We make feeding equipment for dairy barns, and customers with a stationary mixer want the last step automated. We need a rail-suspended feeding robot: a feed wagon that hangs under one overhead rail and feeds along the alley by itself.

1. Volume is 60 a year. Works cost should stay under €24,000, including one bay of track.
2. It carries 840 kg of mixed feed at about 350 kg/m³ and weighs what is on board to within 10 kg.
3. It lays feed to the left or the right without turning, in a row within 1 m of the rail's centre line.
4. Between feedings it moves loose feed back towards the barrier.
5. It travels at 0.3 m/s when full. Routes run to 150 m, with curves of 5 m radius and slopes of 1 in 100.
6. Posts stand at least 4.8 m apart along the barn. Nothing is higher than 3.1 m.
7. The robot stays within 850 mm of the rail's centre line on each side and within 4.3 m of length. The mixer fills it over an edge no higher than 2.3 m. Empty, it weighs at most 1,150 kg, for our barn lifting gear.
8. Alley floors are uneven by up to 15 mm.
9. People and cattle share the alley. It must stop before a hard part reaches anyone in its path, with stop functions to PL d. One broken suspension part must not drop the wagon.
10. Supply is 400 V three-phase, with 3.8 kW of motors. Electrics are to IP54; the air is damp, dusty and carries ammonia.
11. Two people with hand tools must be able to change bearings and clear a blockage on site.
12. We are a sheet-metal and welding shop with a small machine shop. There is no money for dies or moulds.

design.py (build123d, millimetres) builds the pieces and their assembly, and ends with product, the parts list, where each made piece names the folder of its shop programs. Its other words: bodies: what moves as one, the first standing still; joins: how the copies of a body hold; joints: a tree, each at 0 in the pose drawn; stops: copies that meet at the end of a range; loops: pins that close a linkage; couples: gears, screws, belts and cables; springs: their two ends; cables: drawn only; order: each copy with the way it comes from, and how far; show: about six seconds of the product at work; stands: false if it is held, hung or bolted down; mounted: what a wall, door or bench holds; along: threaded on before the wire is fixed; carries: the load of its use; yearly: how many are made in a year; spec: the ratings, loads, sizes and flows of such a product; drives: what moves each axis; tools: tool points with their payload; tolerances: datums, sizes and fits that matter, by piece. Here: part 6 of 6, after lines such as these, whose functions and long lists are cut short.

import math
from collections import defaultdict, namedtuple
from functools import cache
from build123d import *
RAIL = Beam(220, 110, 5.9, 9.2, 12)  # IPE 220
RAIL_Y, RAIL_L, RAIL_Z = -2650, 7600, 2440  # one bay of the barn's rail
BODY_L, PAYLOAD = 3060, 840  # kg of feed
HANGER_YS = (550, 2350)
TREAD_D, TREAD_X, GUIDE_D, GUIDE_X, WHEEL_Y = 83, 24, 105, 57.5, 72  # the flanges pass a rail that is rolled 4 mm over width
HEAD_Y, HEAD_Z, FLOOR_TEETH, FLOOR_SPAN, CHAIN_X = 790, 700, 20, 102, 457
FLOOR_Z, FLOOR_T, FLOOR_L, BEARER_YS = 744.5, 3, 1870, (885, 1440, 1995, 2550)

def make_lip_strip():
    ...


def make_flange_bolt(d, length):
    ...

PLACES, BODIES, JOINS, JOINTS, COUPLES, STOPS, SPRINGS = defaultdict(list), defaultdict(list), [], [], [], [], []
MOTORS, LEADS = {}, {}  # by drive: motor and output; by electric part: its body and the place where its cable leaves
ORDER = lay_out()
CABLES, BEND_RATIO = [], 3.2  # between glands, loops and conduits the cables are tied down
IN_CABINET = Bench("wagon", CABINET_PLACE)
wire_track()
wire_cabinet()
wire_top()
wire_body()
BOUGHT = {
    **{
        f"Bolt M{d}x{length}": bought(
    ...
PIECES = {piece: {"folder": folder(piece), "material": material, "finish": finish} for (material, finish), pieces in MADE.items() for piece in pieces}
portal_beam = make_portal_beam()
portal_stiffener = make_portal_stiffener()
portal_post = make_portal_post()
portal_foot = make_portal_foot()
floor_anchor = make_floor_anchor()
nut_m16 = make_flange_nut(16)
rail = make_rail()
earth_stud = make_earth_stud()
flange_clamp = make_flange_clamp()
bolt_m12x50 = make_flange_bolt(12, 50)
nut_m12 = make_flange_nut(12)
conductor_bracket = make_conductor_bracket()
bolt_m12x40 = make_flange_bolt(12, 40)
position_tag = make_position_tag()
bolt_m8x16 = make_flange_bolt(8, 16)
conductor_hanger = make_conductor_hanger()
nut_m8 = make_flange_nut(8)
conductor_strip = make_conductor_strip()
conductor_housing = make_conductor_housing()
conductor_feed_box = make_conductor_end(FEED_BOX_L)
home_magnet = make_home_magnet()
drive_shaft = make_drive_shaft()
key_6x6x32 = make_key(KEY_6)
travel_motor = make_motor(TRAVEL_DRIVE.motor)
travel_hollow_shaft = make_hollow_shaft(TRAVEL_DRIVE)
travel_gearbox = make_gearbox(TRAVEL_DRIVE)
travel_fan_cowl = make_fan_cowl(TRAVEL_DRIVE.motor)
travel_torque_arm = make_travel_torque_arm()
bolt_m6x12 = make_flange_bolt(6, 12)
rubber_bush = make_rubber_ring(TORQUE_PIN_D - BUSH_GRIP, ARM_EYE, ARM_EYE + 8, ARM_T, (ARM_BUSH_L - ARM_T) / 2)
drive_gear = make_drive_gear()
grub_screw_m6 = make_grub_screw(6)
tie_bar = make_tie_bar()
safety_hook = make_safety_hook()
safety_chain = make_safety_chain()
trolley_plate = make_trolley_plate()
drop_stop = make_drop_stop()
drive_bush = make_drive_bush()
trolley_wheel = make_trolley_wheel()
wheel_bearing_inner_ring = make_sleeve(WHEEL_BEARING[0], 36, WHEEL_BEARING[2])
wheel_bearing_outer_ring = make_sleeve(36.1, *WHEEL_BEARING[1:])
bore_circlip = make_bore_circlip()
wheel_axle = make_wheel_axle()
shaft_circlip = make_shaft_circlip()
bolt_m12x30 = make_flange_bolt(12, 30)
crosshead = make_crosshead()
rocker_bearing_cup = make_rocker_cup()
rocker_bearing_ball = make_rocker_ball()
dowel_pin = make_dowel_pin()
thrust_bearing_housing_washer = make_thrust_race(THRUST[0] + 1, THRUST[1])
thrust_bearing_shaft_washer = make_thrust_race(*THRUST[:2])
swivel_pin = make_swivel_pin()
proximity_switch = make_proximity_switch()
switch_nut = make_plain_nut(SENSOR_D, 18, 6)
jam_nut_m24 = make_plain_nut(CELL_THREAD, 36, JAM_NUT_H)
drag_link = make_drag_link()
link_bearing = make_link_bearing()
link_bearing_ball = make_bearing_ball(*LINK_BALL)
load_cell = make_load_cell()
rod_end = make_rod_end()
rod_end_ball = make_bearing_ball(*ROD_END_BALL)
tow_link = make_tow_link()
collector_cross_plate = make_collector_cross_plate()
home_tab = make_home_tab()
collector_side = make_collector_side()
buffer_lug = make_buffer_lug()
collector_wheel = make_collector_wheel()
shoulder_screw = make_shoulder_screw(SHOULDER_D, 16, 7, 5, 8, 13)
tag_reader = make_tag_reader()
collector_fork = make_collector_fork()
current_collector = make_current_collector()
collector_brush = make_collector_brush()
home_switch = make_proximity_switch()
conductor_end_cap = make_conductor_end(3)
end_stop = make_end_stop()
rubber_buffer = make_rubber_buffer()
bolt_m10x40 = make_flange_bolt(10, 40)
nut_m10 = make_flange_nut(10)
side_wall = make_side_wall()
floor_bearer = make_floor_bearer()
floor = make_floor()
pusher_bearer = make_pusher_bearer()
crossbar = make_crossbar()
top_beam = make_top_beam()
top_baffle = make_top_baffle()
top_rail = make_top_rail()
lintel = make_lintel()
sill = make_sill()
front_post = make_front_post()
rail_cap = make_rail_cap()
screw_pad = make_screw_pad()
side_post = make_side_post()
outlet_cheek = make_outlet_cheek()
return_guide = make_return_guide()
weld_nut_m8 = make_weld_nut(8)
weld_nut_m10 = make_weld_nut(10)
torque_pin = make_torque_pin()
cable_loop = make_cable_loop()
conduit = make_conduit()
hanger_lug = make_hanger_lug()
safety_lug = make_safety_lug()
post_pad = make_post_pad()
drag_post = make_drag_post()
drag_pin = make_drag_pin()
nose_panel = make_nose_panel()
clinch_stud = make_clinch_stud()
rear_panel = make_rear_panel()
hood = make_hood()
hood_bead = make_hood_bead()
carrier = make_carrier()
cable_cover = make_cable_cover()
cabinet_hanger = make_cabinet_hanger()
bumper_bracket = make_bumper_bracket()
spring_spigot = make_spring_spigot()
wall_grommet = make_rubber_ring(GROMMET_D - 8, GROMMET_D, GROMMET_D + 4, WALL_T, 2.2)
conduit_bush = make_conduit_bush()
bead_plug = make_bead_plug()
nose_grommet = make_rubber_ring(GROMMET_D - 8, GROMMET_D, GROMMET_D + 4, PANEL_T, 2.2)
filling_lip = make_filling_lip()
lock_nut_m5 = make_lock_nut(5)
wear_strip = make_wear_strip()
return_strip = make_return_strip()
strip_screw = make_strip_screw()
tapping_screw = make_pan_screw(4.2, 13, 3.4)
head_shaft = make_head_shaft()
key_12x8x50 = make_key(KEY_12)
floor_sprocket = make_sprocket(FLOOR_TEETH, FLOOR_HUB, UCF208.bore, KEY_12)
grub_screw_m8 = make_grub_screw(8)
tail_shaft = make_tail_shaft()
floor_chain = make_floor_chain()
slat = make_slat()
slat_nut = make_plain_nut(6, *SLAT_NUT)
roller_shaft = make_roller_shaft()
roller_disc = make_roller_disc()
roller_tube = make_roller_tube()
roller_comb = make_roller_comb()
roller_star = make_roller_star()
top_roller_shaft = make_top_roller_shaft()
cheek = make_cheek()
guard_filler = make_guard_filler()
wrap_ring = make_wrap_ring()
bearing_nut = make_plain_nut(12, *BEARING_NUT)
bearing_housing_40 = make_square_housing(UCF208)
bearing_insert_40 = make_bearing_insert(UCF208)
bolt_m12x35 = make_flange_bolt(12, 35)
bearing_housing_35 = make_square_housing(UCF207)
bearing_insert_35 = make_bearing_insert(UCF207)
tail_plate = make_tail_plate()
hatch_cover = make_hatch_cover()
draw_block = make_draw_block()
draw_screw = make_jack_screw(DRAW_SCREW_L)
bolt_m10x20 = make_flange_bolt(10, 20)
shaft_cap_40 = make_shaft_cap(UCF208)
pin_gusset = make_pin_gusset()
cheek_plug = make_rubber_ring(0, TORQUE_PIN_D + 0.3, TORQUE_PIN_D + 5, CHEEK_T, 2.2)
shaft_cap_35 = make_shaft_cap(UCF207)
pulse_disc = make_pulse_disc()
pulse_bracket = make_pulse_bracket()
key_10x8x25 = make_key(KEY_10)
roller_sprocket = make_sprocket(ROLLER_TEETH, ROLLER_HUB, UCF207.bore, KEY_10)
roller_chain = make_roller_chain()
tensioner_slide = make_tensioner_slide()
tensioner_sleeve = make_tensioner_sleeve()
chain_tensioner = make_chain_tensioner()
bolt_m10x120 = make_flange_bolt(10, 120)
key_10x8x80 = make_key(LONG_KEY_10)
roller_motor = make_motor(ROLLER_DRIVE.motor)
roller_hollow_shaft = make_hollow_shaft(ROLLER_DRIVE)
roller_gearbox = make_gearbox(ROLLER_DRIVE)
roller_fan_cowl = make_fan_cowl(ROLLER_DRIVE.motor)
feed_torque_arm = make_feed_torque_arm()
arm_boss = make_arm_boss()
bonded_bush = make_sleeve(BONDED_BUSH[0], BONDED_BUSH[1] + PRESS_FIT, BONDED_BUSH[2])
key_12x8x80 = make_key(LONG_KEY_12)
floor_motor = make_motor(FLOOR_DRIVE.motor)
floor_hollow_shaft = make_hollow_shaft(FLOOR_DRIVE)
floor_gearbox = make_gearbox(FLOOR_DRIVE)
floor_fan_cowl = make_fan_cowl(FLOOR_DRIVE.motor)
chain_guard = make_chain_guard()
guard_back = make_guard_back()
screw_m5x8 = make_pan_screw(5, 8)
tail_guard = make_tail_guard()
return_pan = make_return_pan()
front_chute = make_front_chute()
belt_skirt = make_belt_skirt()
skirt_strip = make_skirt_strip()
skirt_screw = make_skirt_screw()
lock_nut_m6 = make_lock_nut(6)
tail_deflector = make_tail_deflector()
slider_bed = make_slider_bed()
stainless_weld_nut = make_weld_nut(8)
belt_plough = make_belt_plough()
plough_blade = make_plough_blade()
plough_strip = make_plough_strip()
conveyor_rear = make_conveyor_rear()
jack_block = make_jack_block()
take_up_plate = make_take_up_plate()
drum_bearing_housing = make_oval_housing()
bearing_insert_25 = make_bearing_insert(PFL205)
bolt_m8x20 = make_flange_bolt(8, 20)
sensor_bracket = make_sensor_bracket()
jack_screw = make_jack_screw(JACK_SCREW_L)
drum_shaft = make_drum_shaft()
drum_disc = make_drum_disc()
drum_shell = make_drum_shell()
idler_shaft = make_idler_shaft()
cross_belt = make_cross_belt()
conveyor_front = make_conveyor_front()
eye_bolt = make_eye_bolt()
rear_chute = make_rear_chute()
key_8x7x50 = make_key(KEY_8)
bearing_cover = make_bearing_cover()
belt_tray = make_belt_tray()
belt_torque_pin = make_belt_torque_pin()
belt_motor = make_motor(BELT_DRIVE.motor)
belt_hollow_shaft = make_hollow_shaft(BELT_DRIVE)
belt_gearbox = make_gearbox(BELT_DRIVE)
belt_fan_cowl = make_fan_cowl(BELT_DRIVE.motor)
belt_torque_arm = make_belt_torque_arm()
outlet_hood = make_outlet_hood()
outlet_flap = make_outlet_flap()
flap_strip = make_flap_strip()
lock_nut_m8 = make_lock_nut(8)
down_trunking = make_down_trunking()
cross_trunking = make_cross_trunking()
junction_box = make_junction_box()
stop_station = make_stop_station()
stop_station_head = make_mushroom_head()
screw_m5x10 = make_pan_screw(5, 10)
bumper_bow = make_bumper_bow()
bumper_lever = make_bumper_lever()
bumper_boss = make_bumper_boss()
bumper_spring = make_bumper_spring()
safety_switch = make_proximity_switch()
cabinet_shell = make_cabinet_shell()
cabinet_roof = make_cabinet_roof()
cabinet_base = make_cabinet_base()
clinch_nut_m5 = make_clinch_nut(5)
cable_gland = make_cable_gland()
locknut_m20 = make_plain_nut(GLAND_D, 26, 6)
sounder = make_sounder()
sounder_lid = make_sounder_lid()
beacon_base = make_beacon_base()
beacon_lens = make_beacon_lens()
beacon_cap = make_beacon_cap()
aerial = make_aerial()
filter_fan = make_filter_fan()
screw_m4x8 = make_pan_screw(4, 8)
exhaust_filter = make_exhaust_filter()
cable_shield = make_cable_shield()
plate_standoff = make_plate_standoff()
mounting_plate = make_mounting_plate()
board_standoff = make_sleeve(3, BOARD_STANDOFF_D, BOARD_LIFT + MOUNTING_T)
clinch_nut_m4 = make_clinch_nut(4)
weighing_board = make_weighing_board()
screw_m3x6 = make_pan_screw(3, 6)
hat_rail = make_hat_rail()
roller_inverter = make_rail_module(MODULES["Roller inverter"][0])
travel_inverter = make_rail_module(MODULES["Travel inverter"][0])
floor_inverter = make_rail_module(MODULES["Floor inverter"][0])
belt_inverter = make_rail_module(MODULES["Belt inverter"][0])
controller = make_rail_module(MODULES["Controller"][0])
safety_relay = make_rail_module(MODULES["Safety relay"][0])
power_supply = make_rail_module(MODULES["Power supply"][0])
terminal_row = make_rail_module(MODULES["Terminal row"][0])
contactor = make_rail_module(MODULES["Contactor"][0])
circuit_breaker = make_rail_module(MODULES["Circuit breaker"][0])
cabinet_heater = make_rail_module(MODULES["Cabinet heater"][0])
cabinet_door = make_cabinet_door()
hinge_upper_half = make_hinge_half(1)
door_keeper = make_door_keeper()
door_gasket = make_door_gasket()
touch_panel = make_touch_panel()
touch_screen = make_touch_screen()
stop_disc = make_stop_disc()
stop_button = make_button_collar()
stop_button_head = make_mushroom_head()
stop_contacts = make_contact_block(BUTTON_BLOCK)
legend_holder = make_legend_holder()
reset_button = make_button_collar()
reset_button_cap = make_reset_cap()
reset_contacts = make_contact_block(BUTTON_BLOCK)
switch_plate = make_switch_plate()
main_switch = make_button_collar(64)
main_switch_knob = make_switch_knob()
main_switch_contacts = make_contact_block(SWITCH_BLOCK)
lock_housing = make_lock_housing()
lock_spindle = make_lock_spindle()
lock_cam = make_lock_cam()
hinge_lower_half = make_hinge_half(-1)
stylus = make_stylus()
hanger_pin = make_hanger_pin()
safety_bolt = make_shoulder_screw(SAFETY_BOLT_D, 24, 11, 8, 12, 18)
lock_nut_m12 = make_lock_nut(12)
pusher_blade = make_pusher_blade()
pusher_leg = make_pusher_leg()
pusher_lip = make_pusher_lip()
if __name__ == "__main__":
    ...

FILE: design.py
    lip_strip = make_lip_strip()
    bolt_m8x25 = make_flange_bolt(8, 25)
    bolt_m10x30 = make_flange_bolt(10, 30)

    assembly = Compound(children=[
        *[place * portal_beam for place in PLACES["Portal beam"]],  # Portal beam
        *[place * portal_stiffener for place in PLACES["Portal stiffener"]],  # Portal stiffener
        *[place * portal_post for place in PLACES["Portal post"]],  # Portal post
        *[place * portal_foot for place in PLACES["Portal foot"]],  # Portal foot
        *[place * floor_anchor for place in PLACES["Floor anchor"]],  # Floor anchor
        *[place * nut_m16 for place in PLACES["Nut M16"]],  # Nut M16
        *[place * rail for place in PLACES["Rail"]],  # Rail
        *[place * earth_stud for place in PLACES["Earth stud"]],  # Earth stud
        *[place * flange_clamp for place in PLACES["Flange clamp"]],  # Flange clamp
        *[place * bolt_m12x50 for place in PLACES["Bolt M12x50"]],  # Bolt M12x50
        *[place * nut_m12 for place in PLACES["Nut M12"]],  # Nut M12
        *[place * conductor_bracket for place in PLACES["Conductor bracket"]],  # Conductor bracket
        *[place * bolt_m12x40 for place in PLACES["Bolt M12x40"]],  # Bolt M12x40
        *[place * position_tag for place in PLACES["Position tag"]],  # Position tag
        *[place * bolt_m8x16 for place in PLACES["Bolt M8x16"]],  # Bolt M8x16
        *[place * conductor_hanger for place in PLACES["Conductor hanger"]],  # Conductor hanger
        *[place * nut_m8 for place in PLACES["Nut M8"]],  # Nut M8
        *[place * conductor_strip for place in PLACES["Conductor strip"]],  # Conductor strip
        *[place * conductor_housing for place in PLACES["Conductor housing"]],  # Conductor housing
        *[place * conductor_feed_box for place in PLACES["Conductor feed box"]],  # Conductor feed box
        *[place * home_magnet for place in PLACES["Home magnet"]],  # Home magnet
        *[place * drive_shaft for place in PLACES["Drive shaft"]],  # Drive shaft
        *[place * key_6x6x32 for place in PLACES["Key 6x6x32"]],  # Key 6x6x32
        *[place * travel_motor for place in PLACES["Travel motor"]],  # Travel motor
        *[place * travel_hollow_shaft for place in PLACES["Travel hollow shaft"]],  # Travel hollow shaft
        *[place * travel_gearbox for place in PLACES["Travel gearbox"]],  # Travel gearbox
        *[place * travel_fan_cowl for place in PLACES["Travel fan cowl"]],  # Travel fan cowl
        *[place * travel_torque_arm for place in PLACES["Travel torque arm"]],  # Travel torque arm
        *[place * bolt_m6x12 for place in PLACES["Bolt M6x12"]],  # Bolt M6x12
        *[place * rubber_bush for place in PLACES["Rubber bush"]],  # Rubber bush
        *[place * drive_gear for place in PLACES["Drive gear"]],  # Drive gear
        *[place * grub_screw_m6 for place in PLACES["Grub screw M6"]],  # Grub screw M6
        *[place * tie_bar for place in PLACES["Tie bar"]],  # Tie bar
        *[place * safety_hook for place in PLACES["Safety hook"]],  # Safety hook
        *[place * safety_chain for place in PLACES["Safety chain"]],  # Safety chain
        *[place * trolley_plate for place in PLACES["Trolley plate"]],  # Trolley plate
        *[place * drop_stop for place in PLACES["Drop stop"]],  # Drop stop
        *[place * drive_bush for place in PLACES["Drive bush"]],  # Drive bush
        *[place * trolley_wheel for place in PLACES["Trolley wheel"]],  # Trolley wheel
        *[place * wheel_bearing_inner_ring for place in PLACES["Wheel bearing inner ring"]],  # Wheel bearing inner ring
        *[place * wheel_bearing_outer_ring for place in PLACES["Wheel bearing outer ring"]],  # Wheel bearing outer ring
        *[place * bore_circlip for place in PLACES["Bore circlip"]],  # Bore circlip
        *[place * wheel_axle for place in PLACES["Wheel axle"]],  # Wheel axle
        *[place * shaft_circlip for place in PLACES["Shaft circlip"]],  # Shaft circlip
        *[place * bolt_m12x30 for place in PLACES["Bolt M12x30"]],  # Bolt M12x30
        *[place * crosshead for place in PLACES["Crosshead"]],  # Crosshead
        *[place * rocker_bearing_cup for place in PLACES["Rocker bearing cup"]],  # Rocker bearing cup
        *[place * rocker_bearing_ball for place in PLACES["Rocker bearing ball"]],  # Rocker bearing ball
        *[place * dowel_pin for place in PLACES["Dowel pin"]],  # Dowel pin
        *[place * thrust_bearing_housing_washer for place in PLACES["Thrust bearing housing washer"]],  # Thrust bearing housing washer
        *[place * thrust_bearing_shaft_washer for place in PLACES["Thrust bearing shaft washer"]],  # Thrust bearing shaft washer
        *[place * swivel_pin for place in PLACES["Swivel pin"]],  # Swivel pin
        *[place * proximity_switch for place in PLACES["Proximity switch"]],  # Proximity switch
        *[place * switch_nut for place in PLACES["Switch nut"]],  # Switch nut
        *[place * jam_nut_m24 for place in PLACES["Jam nut M24"]],  # Jam nut M24
        *[place * drag_link for place in PLACES["Drag link"]],  # Drag link
        *[place * link_bearing for place in PLACES["Link bearing"]],  # Link bearing
        *[place * link_bearing_ball for place in PLACES["Link bearing ball"]],  # Link bearing ball
        *[place * load_cell for place in PLACES["Load cell"]],  # Load cell
        *[place * rod_end for place in PLACES["Rod end"]],  # Rod end
        *[place * rod_end_ball for place in PLACES["Rod end ball"]],  # Rod end ball
        *[place * tow_link for place in PLACES["Tow link"]],  # Tow link
        *[place * collector_cross_plate for place in PLACES["Collector cross plate"]],  # Collector cross plate
        *[place * home_tab for place in PLACES["Home tab"]],  # Home tab
        *[place * collector_side for place in PLACES["Collector side"]],  # Collector side
        *[place * buffer_lug for place in PLACES["Buffer lug"]],  # Buffer lug
        *[place * collector_wheel for place in PLACES["Collector wheel"]],  # Collector wheel
        *[place * shoulder_screw for place in PLACES["Shoulder screw"]],  # Shoulder screw
        *[place * tag_reader for place in PLACES["Tag reader"]],  # Tag reader
        *[place * collector_fork for place in PLACES["Collector fork"]],  # Collector fork
        *[place * current_collector for place in PLACES["Current collector"]],  # Current collector
        *[place * collector_brush for place in PLACES["Collector brush"]],  # Collector brush
        *[place * home_switch for place in PLACES["Home switch"]],  # Home switch
        *[place * conductor_end_cap for place in PLACES["Conductor end cap"]],  # Conductor end cap
        *[place * end_stop for place in PLACES["End stop"]],  # End stop
        *[place * rubber_buffer for place in PLACES["Rubber buffer"]],  # Rubber buffer
        *[place * bolt_m10x40 for place in PLACES["Bolt M10x40"]],  # Bolt M10x40
        *[place * nut_m10 for place in PLACES["Nut M10"]],  # Nut M10
        *[place * side_wall for place in PLACES["Side wall"]],  # Side wall
        *[place * floor_bearer for place in PLACES["Floor bearer"]],  # Floor bearer
        *[place * floor for place in PLACES["Floor"]],  # Floor
        *[place * pusher_bearer for place in PLACES["Pusher bearer"]],  # Pusher bearer
        *[place * crossbar for place in PLACES["Crossbar"]],  # Crossbar
        *[place * top_beam for place in PLACES["Top beam"]],  # Top beam
        *[place * top_baffle for place in PLACES["Top baffle"]],  # Top baffle
        *[place * top_rail for place in PLACES["Top rail"]],  # Top rail
        *[place * lintel for place in PLACES["Lintel"]],  # Lintel
        *[place * sill for place in PLACES["Sill"]],  # Sill
        *[place * front_post for place in PLACES["Front post"]],  # Front post
        *[place * rail_cap for place in PLACES["Rail cap"]],  # Rail cap
        *[place * screw_pad for place in PLACES["Screw pad"]],  # Screw pad
        *[place * side_post for place in PLACES["Side post"]],  # Side post
        *[place * outlet_cheek for place in PLACES["Outlet cheek"]],  # Outlet cheek
        *[place * return_guide for place in PLACES["Return guide"]],  # Return guide
        *[place * weld_nut_m8 for place in PLACES["Weld nut M8"]],  # Weld nut M8
        *[place * weld_nut_m10 for place in PLACES["Weld nut M10"]],  # Weld nut M10
        *[place * torque_pin for place in PLACES["Torque pin"]],  # Torque pin
        *[place * cable_loop for place in PLACES["Cable loop"]],  # Cable loop
        *[place * conduit for place in PLACES["Conduit"]],  # Conduit
        *[place * hanger_lug for place in PLACES["Hanger lug"]],  # Hanger lug
        *[place * safety_lug for place in PLACES["Safety lug"]],  # Safety lug
        *[place * post_pad for place in PLACES["Post pad"]],  # Post pad
        *[place * drag_post for place in PLACES["Drag post"]],  # Drag post
        *[place * drag_pin for place in PLACES["Drag pin"]],  # Drag pin
        *[place * nose_panel for place in PLACES["Nose panel"]],  # Nose panel
        *[place * clinch_stud for place in PLACES["Clinch stud"]],  # Clinch stud
        *[place * rear_panel for place in PLACES["Rear panel"]],  # Rear panel
        *[place * hood for place in PLACES["Hood"]],  # Hood
        *[place * hood_bead for place in PLACES["Hood bead"]],  # Hood bead
        *[place * carrier for place in PLACES["Carrier"]],  # Carrier
        *[place * cable_cover for place in PLACES["Cable cover"]],  # Cable cover
        *[place * cabinet_hanger for place in PLACES["Cabinet hanger"]],  # Cabinet hanger
        *[place * bumper_bracket for place in PLACES["Bumper bracket"]],  # Bumper bracket
        *[place * spring_spigot for place in PLACES["Spring spigot"]],  # Spring spigot
        *[place * wall_grommet for place in PLACES["Wall grommet"]],  # Wall grommet
        *[place * conduit_bush for place in PLACES["Conduit bush"]],  # Conduit bush
        *[place * bead_plug for place in PLACES["Bead plug"]],  # Bead plug
        *[place * nose_grommet for place in PLACES["Nose grommet"]],  # Nose grommet
        *[place * filling_lip for place in PLACES["Filling lip"]],  # Filling lip
        *[place * lock_nut_m5 for place in PLACES["Lock nut M5"]],  # Lock nut M5
        *[place * wear_strip for place in PLACES["Wear strip"]],  # Wear strip
        *[place * return_strip for place in PLACES["Return strip"]],  # Return strip
        *[place * strip_screw for place in PLACES["Strip screw"]],  # Strip screw
        *[place * tapping_screw for place in PLACES["Tapping screw"]],  # Tapping screw
        *[place * head_shaft for place in PLACES["Head shaft"]],  # Head shaft
        *[place * key_12x8x50 for place in PLACES["Key 12x8x50"]],  # Key 12x8x50
        *[place * floor_sprocket for place in PLACES["Floor sprocket"]],  # Floor sprocket
        *[place * grub_screw_m8 for place in PLACES["Grub screw M8"]],  # Grub screw M8
        *[place * tail_shaft for place in PLACES["Tail shaft"]],  # Tail shaft
        *[place * floor_chain for place in PLACES["Floor chain"]],  # Floor chain
        *[place * slat for place in PLACES["Slat"]],  # Slat
        *[place * slat_nut for place in PLACES["Slat nut"]],  # Slat nut
        *[place * roller_shaft for place in PLACES["Roller shaft"]],  # Roller shaft
        *[place * roller_disc for place in PLACES["Roller disc"]],  # Roller disc
        *[place * roller_tube for place in PLACES["Roller tube"]],  # Roller tube
        *[place * roller_comb for place in PLACES["Roller comb"]],  # Roller comb
        *[place * roller_star for place in PLACES["Roller star"]],  # Roller star
        *[place * top_roller_shaft for place in PLACES["Top roller shaft"]],  # Top roller shaft
        *[place * cheek for place in PLACES["Cheek"]],  # Cheek
        *[place * guard_filler for place in PLACES["Guard filler"]],  # Guard filler
        *[place * wrap_ring for place in PLACES["Wrap ring"]],  # Wrap ring
        *[place * bearing_nut for place in PLACES["Bearing nut"]],  # Bearing nut
        *[place * bearing_housing_40 for place in PLACES["Bearing housing 40"]],  # Bearing housing 40
        *[place * bearing_insert_40 for place in PLACES["Bearing insert 40"]],  # Bearing insert 40
        *[place * bolt_m12x35 for place in PLACES["Bolt M12x35"]],  # Bolt M12x35
        *[place * bearing_housing_35 for place in PLACES["Bearing housing 35"]],  # Bearing housing 35
        *[place * bearing_insert_35 for place in PLACES["Bearing insert 35"]],  # Bearing insert 35
        *[place * tail_plate for place in PLACES["Tail plate"]],  # Tail plate
        *[place * hatch_cover for place in PLACES["Hatch cover"]],  # Hatch cover
        *[place * draw_block for place in PLACES["Draw block"]],  # Draw block
        *[place * draw_screw for place in PLACES["Draw screw"]],  # Draw screw
        *[place * bolt_m10x20 for place in PLACES["Bolt M10x20"]],  # Bolt M10x20
        *[place * shaft_cap_40 for place in PLACES["Shaft cap 40"]],  # Shaft cap 40
        *[place * pin_gusset for place in PLACES["Pin gusset"]],  # Pin gusset
        *[place * cheek_plug for place in PLACES["Cheek plug"]],  # Cheek plug
        *[place * shaft_cap_35 for place in PLACES["Shaft cap 35"]],  # Shaft cap 35
        *[place * pulse_disc for place in PLACES["Pulse disc"]],  # Pulse disc
        *[place * pulse_bracket for place in PLACES["Pulse bracket"]],  # Pulse bracket
        *[place * key_10x8x25 for place in PLACES["Key 10x8x25"]],  # Key 10x8x25
        *[place * roller_sprocket for place in PLACES["Roller sprocket"]],  # Roller sprocket
        *[place * roller_chain for place in PLACES["Roller chain"]],  # Roller chain
        *[place * tensioner_slide for place in PLACES["Tensioner slide"]],  # Tensioner slide
        *[place * tensioner_sleeve for place in PLACES["Tensioner sleeve"]],  # Tensioner sleeve
        *[place * chain_tensioner for place in PLACES["Chain tensioner"]],  # Chain tensioner
        *[place * bolt_m10x120 for place in PLACES["Bolt M10x120"]],  # Bolt M10x120
        *[place * key_10x8x80 for place in PLACES["Key 10x8x80"]],  # Key 10x8x80
        *[place * roller_motor for place in PLACES["Roller motor"]],  # Roller motor
        *[place * roller_hollow_shaft for place in PLACES["Roller hollow shaft"]],  # Roller hollow shaft
        *[place * roller_gearbox for place in PLACES["Roller gearbox"]],  # Roller gearbox
        *[place * roller_fan_cowl for place in PLACES["Roller fan cowl"]],  # Roller fan cowl
        *[place * feed_torque_arm for place in PLACES["Feed torque arm"]],  # Feed torque arm
        *[place * arm_boss for place in PLACES["Arm boss"]],  # Arm boss
        *[place * bonded_bush for place in PLACES["Bonded bush"]],  # Bonded bush
        *[place * key_12x8x80 for place in PLACES["Key 12x8x80"]],  # Key 12x8x80
        *[place * floor_motor for place in PLACES["Floor motor"]],  # Floor motor
        *[place * floor_hollow_shaft for place in PLACES["Floor hollow shaft"]],  # Floor hollow shaft

        *[place * floor_gearbox for place in PLACES["Floor gearbox"]],  # Floor gearbox
        *[place * floor_fan_cowl for place in PLACES["Floor fan cowl"]],  # Floor fan cowl
        *[place * chain_guard for place in PLACES["Chain guard"]],  # Chain guard
        *[place * guard_back for place in PLACES["Guard back"]],  # Guard back
        *[place * screw_m5x8 for place in PLACES["Screw M5x8"]],  # Screw M5x8
        *[place * tail_guard for place in PLACES["Tail guard"]],  # Tail guard
        *[place * return_pan for place in PLACES["Return pan"]],  # Return pan
        *[place * front_chute for place in PLACES["Front chute"]],  # Front chute
        *[place * belt_skirt for place in PLACES["Belt skirt"]],  # Belt skirt
        *[place * skirt_strip for place in PLACES["Skirt strip"]],  # Skirt strip
        *[place * skirt_screw for place in PLACES["Skirt screw"]],  # Skirt screw
        *[place * lock_nut_m6 for place in PLACES["Lock nut M6"]],  # Lock nut M6
        *[place * tail_deflector for place in PLACES["Tail deflector"]],  # Tail deflector
        *[place * slider_bed for place in PLACES["Slider bed"]],  # Slider bed
        *[place * stainless_weld_nut for place in PLACES["Stainless weld nut"]],  # Stainless weld nut
        *[place * belt_plough for place in PLACES["Belt plough"]],  # Belt plough
        *[place * plough_blade for place in PLACES["Plough blade"]],  # Plough blade
        *[place * plough_strip for place in PLACES["Plough strip"]],  # Plough strip
        *[place * conveyor_rear for place in PLACES["Conveyor rear"]],  # Conveyor rear
        *[place * jack_block for place in PLACES["Jack block"]],  # Jack block
        *[place * take_up_plate for place in PLACES["Take-up plate"]],  # Take-up plate
        *[place * drum_bearing_housing for place in PLACES["Drum bearing housing"]],  # Drum bearing housing
        *[place * bearing_insert_25 for place in PLACES["Bearing insert 25"]],  # Bearing insert 25
        *[place * bolt_m8x20 for place in PLACES["Bolt M8x20"]],  # Bolt M8x20
        *[place * sensor_bracket for place in PLACES["Sensor bracket"]],  # Sensor bracket
        *[place * jack_screw for place in PLACES["Jack screw"]],  # Jack screw
        *[place * drum_shaft for place in PLACES["Drum shaft"]],  # Drum shaft
        *[place * drum_disc for place in PLACES["Drum disc"]],  # Drum disc
        *[place * drum_shell for place in PLACES["Drum shell"]],  # Drum shell
        *[place * idler_shaft for place in PLACES["Idler shaft"]],  # Idler shaft
        *[place * cross_belt for place in PLACES["Cross belt"]],  # Cross belt
        *[place * conveyor_front for place in PLACES["Conveyor front"]],  # Conveyor front
        *[place * eye_bolt for place in PLACES["Eye bolt"]],  # Eye bolt
        *[place * rear_chute for place in PLACES["Rear chute"]],  # Rear chute
        *[place * key_8x7x50 for place in PLACES["Key 8x7x50"]],  # Key 8x7x50
        *[place * bearing_cover for place in PLACES["Bearing cover"]],  # Bearing cover
        *[place * belt_tray for place in PLACES["Belt tray"]],  # Belt tray
        *[place * belt_torque_pin for place in PLACES["Belt torque pin"]],  # Belt torque pin
        *[place * belt_motor for place in PLACES["Belt motor"]],  # Belt motor
        *[place * belt_hollow_shaft for place in PLACES["Belt hollow shaft"]],  # Belt hollow shaft
        *[place * belt_gearbox for place in PLACES["Belt gearbox"]],  # Belt gearbox
        *[place * belt_fan_cowl for place in PLACES["Belt fan cowl"]],  # Belt fan cowl
        *[place * belt_torque_arm for place in PLACES["Belt torque arm"]],  # Belt torque arm
        *[place * outlet_hood for place in PLACES["Outlet hood"]],  # Outlet hood
        *[place * outlet_flap for place in PLACES["Outlet flap"]],  # Outlet flap
        *[place * flap_strip for place in PLACES["Flap strip"]],  # Flap strip
        *[place * lock_nut_m8 for place in PLACES["Lock nut M8"]],  # Lock nut M8
        *[place * down_trunking for place in PLACES["Down trunking"]],  # Down trunking
        *[place * cross_trunking for place in PLACES["Cross trunking"]],  # Cross trunking
        *[place * junction_box for place in PLACES["Junction box"]],  # Junction box
        *[place * stop_station for place in PLACES["Stop station"]],  # Stop station
        *[place * stop_station_head for place in PLACES["Stop station head"]],  # Stop station head
        *[place * screw_m5x10 for place in PLACES["Screw M5x10"]],  # Screw M5x10
        *[place * bumper_bow for place in PLACES["Bumper bow"]],  # Bumper bow
        *[place * bumper_lever for place in PLACES["Bumper lever"]],  # Bumper lever
        *[place * bumper_boss for place in PLACES["Bumper boss"]],  # Bumper boss
        *[place * bumper_spring for place in PLACES["Bumper spring"]],  # Bumper spring
        *[place * safety_switch for place in PLACES["Safety switch"]],  # Safety switch
        *[place * cabinet_shell for place in PLACES["Cabinet shell"]],  # Cabinet shell
        *[place * cabinet_roof for place in PLACES["Cabinet roof"]],  # Cabinet roof
        *[place * cabinet_base for place in PLACES["Cabinet base"]],  # Cabinet base
        *[place * clinch_nut_m5 for place in PLACES["Clinch nut M5"]],  # Clinch nut M5
        *[place * cable_gland for place in PLACES["Cable gland"]],  # Cable gland
        *[place * locknut_m20 for place in PLACES["Locknut M20"]],  # Locknut M20
        *[place * sounder for place in PLACES["Sounder"]],  # Sounder
        *[place * sounder_lid for place in PLACES["Sounder lid"]],  # Sounder lid
        *[place * beacon_base for place in PLACES["Beacon base"]],  # Beacon base
        *[place * beacon_lens for place in PLACES["Beacon lens"]],  # Beacon lens
        *[place * beacon_cap for place in PLACES["Beacon cap"]],  # Beacon cap
        *[place * aerial for place in PLACES["Aerial"]],  # Aerial
        *[place * filter_fan for place in PLACES["Filter fan"]],  # Filter fan
        *[place * screw_m4x8 for place in PLACES["Screw M4x8"]],  # Screw M4x8
        *[place * exhaust_filter for place in PLACES["Exhaust filter"]],  # Exhaust filter
        *[place * cable_shield for place in PLACES["Cable shield"]],  # Cable shield
        *[place * plate_standoff for place in PLACES["Plate standoff"]],  # Plate standoff
        *[place * mounting_plate for place in PLACES["Mounting plate"]],  # Mounting plate
        *[place * board_standoff for place in PLACES["Board standoff"]],  # Board standoff
        *[place * clinch_nut_m4 for place in PLACES["Clinch nut M4"]],  # Clinch nut M4
        *[place * weighing_board for place in PLACES["Weighing board"]],  # Weighing board
        *[place * screw_m3x6 for place in PLACES["Screw M3x6"]],  # Screw M3x6
        *[place * hat_rail for place in PLACES["Hat rail"]],  # Hat rail
        *[place * roller_inverter for place in PLACES["Roller inverter"]],  # Roller inverter
        *[place * travel_inverter for place in PLACES["Travel inverter"]],  # Travel inverter
        *[place * floor_inverter for place in PLACES["Floor inverter"]],  # Floor inverter
        *[place * belt_inverter for place in PLACES["Belt inverter"]],  # Belt inverter
        *[place * controller for place in PLACES["Controller"]],  # Controller
        *[place * safety_relay for place in PLACES["Safety relay"]],  # Safety relay
        *[place * power_supply for place in PLACES["Power supply"]],  # Power supply
        *[place * terminal_row for place in PLACES["Terminal row"]],  # Terminal row
        *[place * contactor for place in PLACES["Contactor"]],  # Contactor
        *[place * circuit_breaker for place in PLACES["Circuit breaker"]],  # Circuit breaker
        *[place * cabinet_heater for place in PLACES["Cabinet heater"]],  # Cabinet heater
        *[place * cabinet_door for place in PLACES["Cabinet door"]],  # Cabinet door
        *[place * hinge_upper_half for place in PLACES["Hinge upper half"]],  # Hinge upper half
        *[place * door_keeper for place in PLACES["Door keeper"]],  # Door keeper
        *[place * door_gasket for place in PLACES["Door gasket"]],  # Door gasket
        *[place * touch_panel for place in PLACES["Touch panel"]],  # Touch panel
        *[place * touch_screen for place in PLACES["Touch screen"]],  # Touch screen
        *[place * stop_disc for place in PLACES["Stop disc"]],  # Stop disc
        *[place * stop_button for place in PLACES["Stop button"]],  # Stop button
        *[place * stop_button_head for place in PLACES["Stop button head"]],  # Stop button head
        *[place * stop_contacts for place in PLACES["Stop contacts"]],  # Stop contacts
        *[place * legend_holder for place in PLACES["Legend holder"]],  # Legend holder
        *[place * reset_button for place in PLACES["Reset button"]],  # Reset button
        *[place * reset_button_cap for place in PLACES["Reset button cap"]],  # Reset button cap
        *[place * reset_contacts for place in PLACES["Reset contacts"]],  # Reset contacts
        *[place * switch_plate for place in PLACES["Switch plate"]],  # Switch plate
        *[place * main_switch for place in PLACES["Main switch"]],  # Main switch
        *[place * main_switch_knob for place in PLACES["Main switch knob"]],  # Main switch knob
        *[place * main_switch_contacts for place in PLACES["Main switch contacts"]],  # Main switch contacts
        *[place * lock_housing for place in PLACES["Lock housing"]],  # Lock housing
        *[place * lock_spindle for place in PLACES["Lock spindle"]],  # Lock spindle
        *[place * lock_cam for place in PLACES["Lock cam"]],  # Lock cam
        *[place * hinge_lower_half for place in PLACES["Hinge lower half"]],  # Hinge lower half
        *[place * stylus for place in PLACES["Stylus"]],  # Stylus
        *[place * hanger_pin for place in PLACES["Hanger pin"]],  # Hanger pin
        *[place * safety_bolt for place in PLACES["Safety bolt"]],  # Safety bolt
        *[place * lock_nut_m12 for place in PLACES["Lock nut M12"]],  # Lock nut M12
        *[place * pusher_blade for place in PLACES["Pusher blade"]],  # Pusher blade
        *[place * pusher_leg for place in PLACES["Pusher leg"]],  # Pusher leg
        *[place * pusher_lip for place in PLACES["Pusher lip"]],  # Pusher lip
        *[place * lip_strip for place in PLACES["Lip strip"]],  # Lip strip
        *[place * bolt_m8x25 for place in PLACES["Bolt M8x25"]],  # Bolt M8x25
        *[place * bolt_m10x30 for place in PLACES["Bolt M10x30"]],  # Bolt M10x30
    ])

product = {
    "name": "Rail-suspended barn feeding robot",
    "yearly": 60,
    "pieces": PIECES | BOUGHT,
    "bodies": dict(BODIES),
    "joins": JOINS,
    # Travel goes on as far as the barn's rail is laid; its range here is one bay
    "joints": JOINTS,
    "loops": [
        {"between": ["track", "rear trolley"], "type": "slot", "at": [0, HANGER_YS[1] + y, RAIL_Z + RAIL.flange / 2], "axis": [0, 0, 1], "along": [0, 1, 0]}
        for y in (-WHEEL_Y, WHEEL_Y)
    ],
    "stops": STOPS,
    "couples": COUPLES,
    "springs": SPRINGS,
    "drives": [
        {"joint": "travel", "by": MOTORS["front drive"], "rated": 1250, "peak": 1900, "speed": 300, "brake": True},
        {"joint": "floor", "by": MOTORS["floor"], "rated": 520, "peak": 680, "speed": 16},  # a full load asks 365 N m
        {"joint": "top roller", "by": MOTORS["top roller"], "rated": 100, "peak": 150, "speed": 1140},
        {"joint": "cross belt", "by": MOTORS["cross belt"], "rated": 34, "peak": 51, "speed": 1120},
    ],
    "tools": [{"on": "Floor-1", "at": [0, HEAD_Y + FLOOR_L / 2, FLOOR_Z], "payload_kg": PAYLOAD}],
    # Supply rails
    #   400 V, 3 phases and earth, 16 A: conductor rail, collector, 4 x 2.5 mm2 to the main switch, breaker C16. The motors take 9.6 A in all.
    #   The barn's board feeds the conductor through a residual-current breaker, type B, 30 mA
    #   400 V for the drives: from the breaker through two contactors in series and the terminal row to the four inverters, 2.5 mm2.
    #   24 V, 5 A: power supply behind the breaker; controller, panel, safety relay, coils, sensors, reader, beacon, sounder, fan and heater take 3.5 A.
    #   5 V, 30 mA: regulator on the weighing board, for the two load cells.
    #   Earth: feed box to the rail; two brushes (IEC 60204-1, 12.7) to the terminal row, and on to studs on cabinet, door and body, and to each motor.
    # Motors and brakes
    #   Travel, 2 x 0.8 A with spring brakes: travel inverter 2.4 A and its brake relay, 7 x 1 mm2 each, through the roof and the top conduit.
    #   Rollers, 5 A: roller inverter 5.6 A, 4 x 1.5 mm2 screened, through the roof and along the left top rail.
    #   Floor, 1.1 A, and cross belt, 1.9 A: an inverter 2.4 A each, 4 x 1 mm2 screened, through the base, the trunking and two grommets.
    # Sensors and signals
    #   Load cells: weighing board, 6 mm screened; its output goes to analogue input 1. Inverters, panel and tag reader: RS-485.
    #   Wheel pulses and home switch: inputs 1 to 3, through the roof. Floor and belt pulses: inputs 4 and 5, by junction box and terminal row.
    #   Beacon, sounder and cabinet fan: outputs 1 to 3.
    # Stop circuit
    #   Each stop button and each of the four safety switches, one at each bumper lever, has two inputs of its own on the safety relay.
    #   The left front and the rear ones come by junction box and terminal row; the reset button starts the relay again.
    #   Any of them drops both contactors, which cuts all drives and lets the travel brakes fall in.
    "cables": CABLES,
    "tolerances": {"together": [["Trolley plate", "Crosshead"]]},
    "order": ORDER,
    "show": [
        {"move": {"travel": 1500}, "seconds": 1.5},
        {"move": {"travel": -1500, "floor": 180, "top roller": 2160, "cross belt": -2160}, "seconds": 4, "steady": True},
        {"move": {"travel": 0, "floor": 270, "top roller": 3240, "cross belt": -1080}, "seconds": 2},
    ],
    "carries": [{"on": ["Floor-1"], "newtons": round(PAYLOAD * 9.81)}],
    "stands": False,
    "mounted": [f"{piece}-{k + 1}" for piece in ("Portal foot", "Floor anchor") for k in range(len(PLACES[piece]))],
    # The mass is the first budget, 860 kg of robot and 490 kg of track; the pieces add up to about 1,020 kg of robot. The watts are those at the motors' shafts.
    "spec": {"grams": 1350000, "volts": 400, "watts": 3800, "ip": 54, "hot": {"Cabinet heater-1": 70}},
}
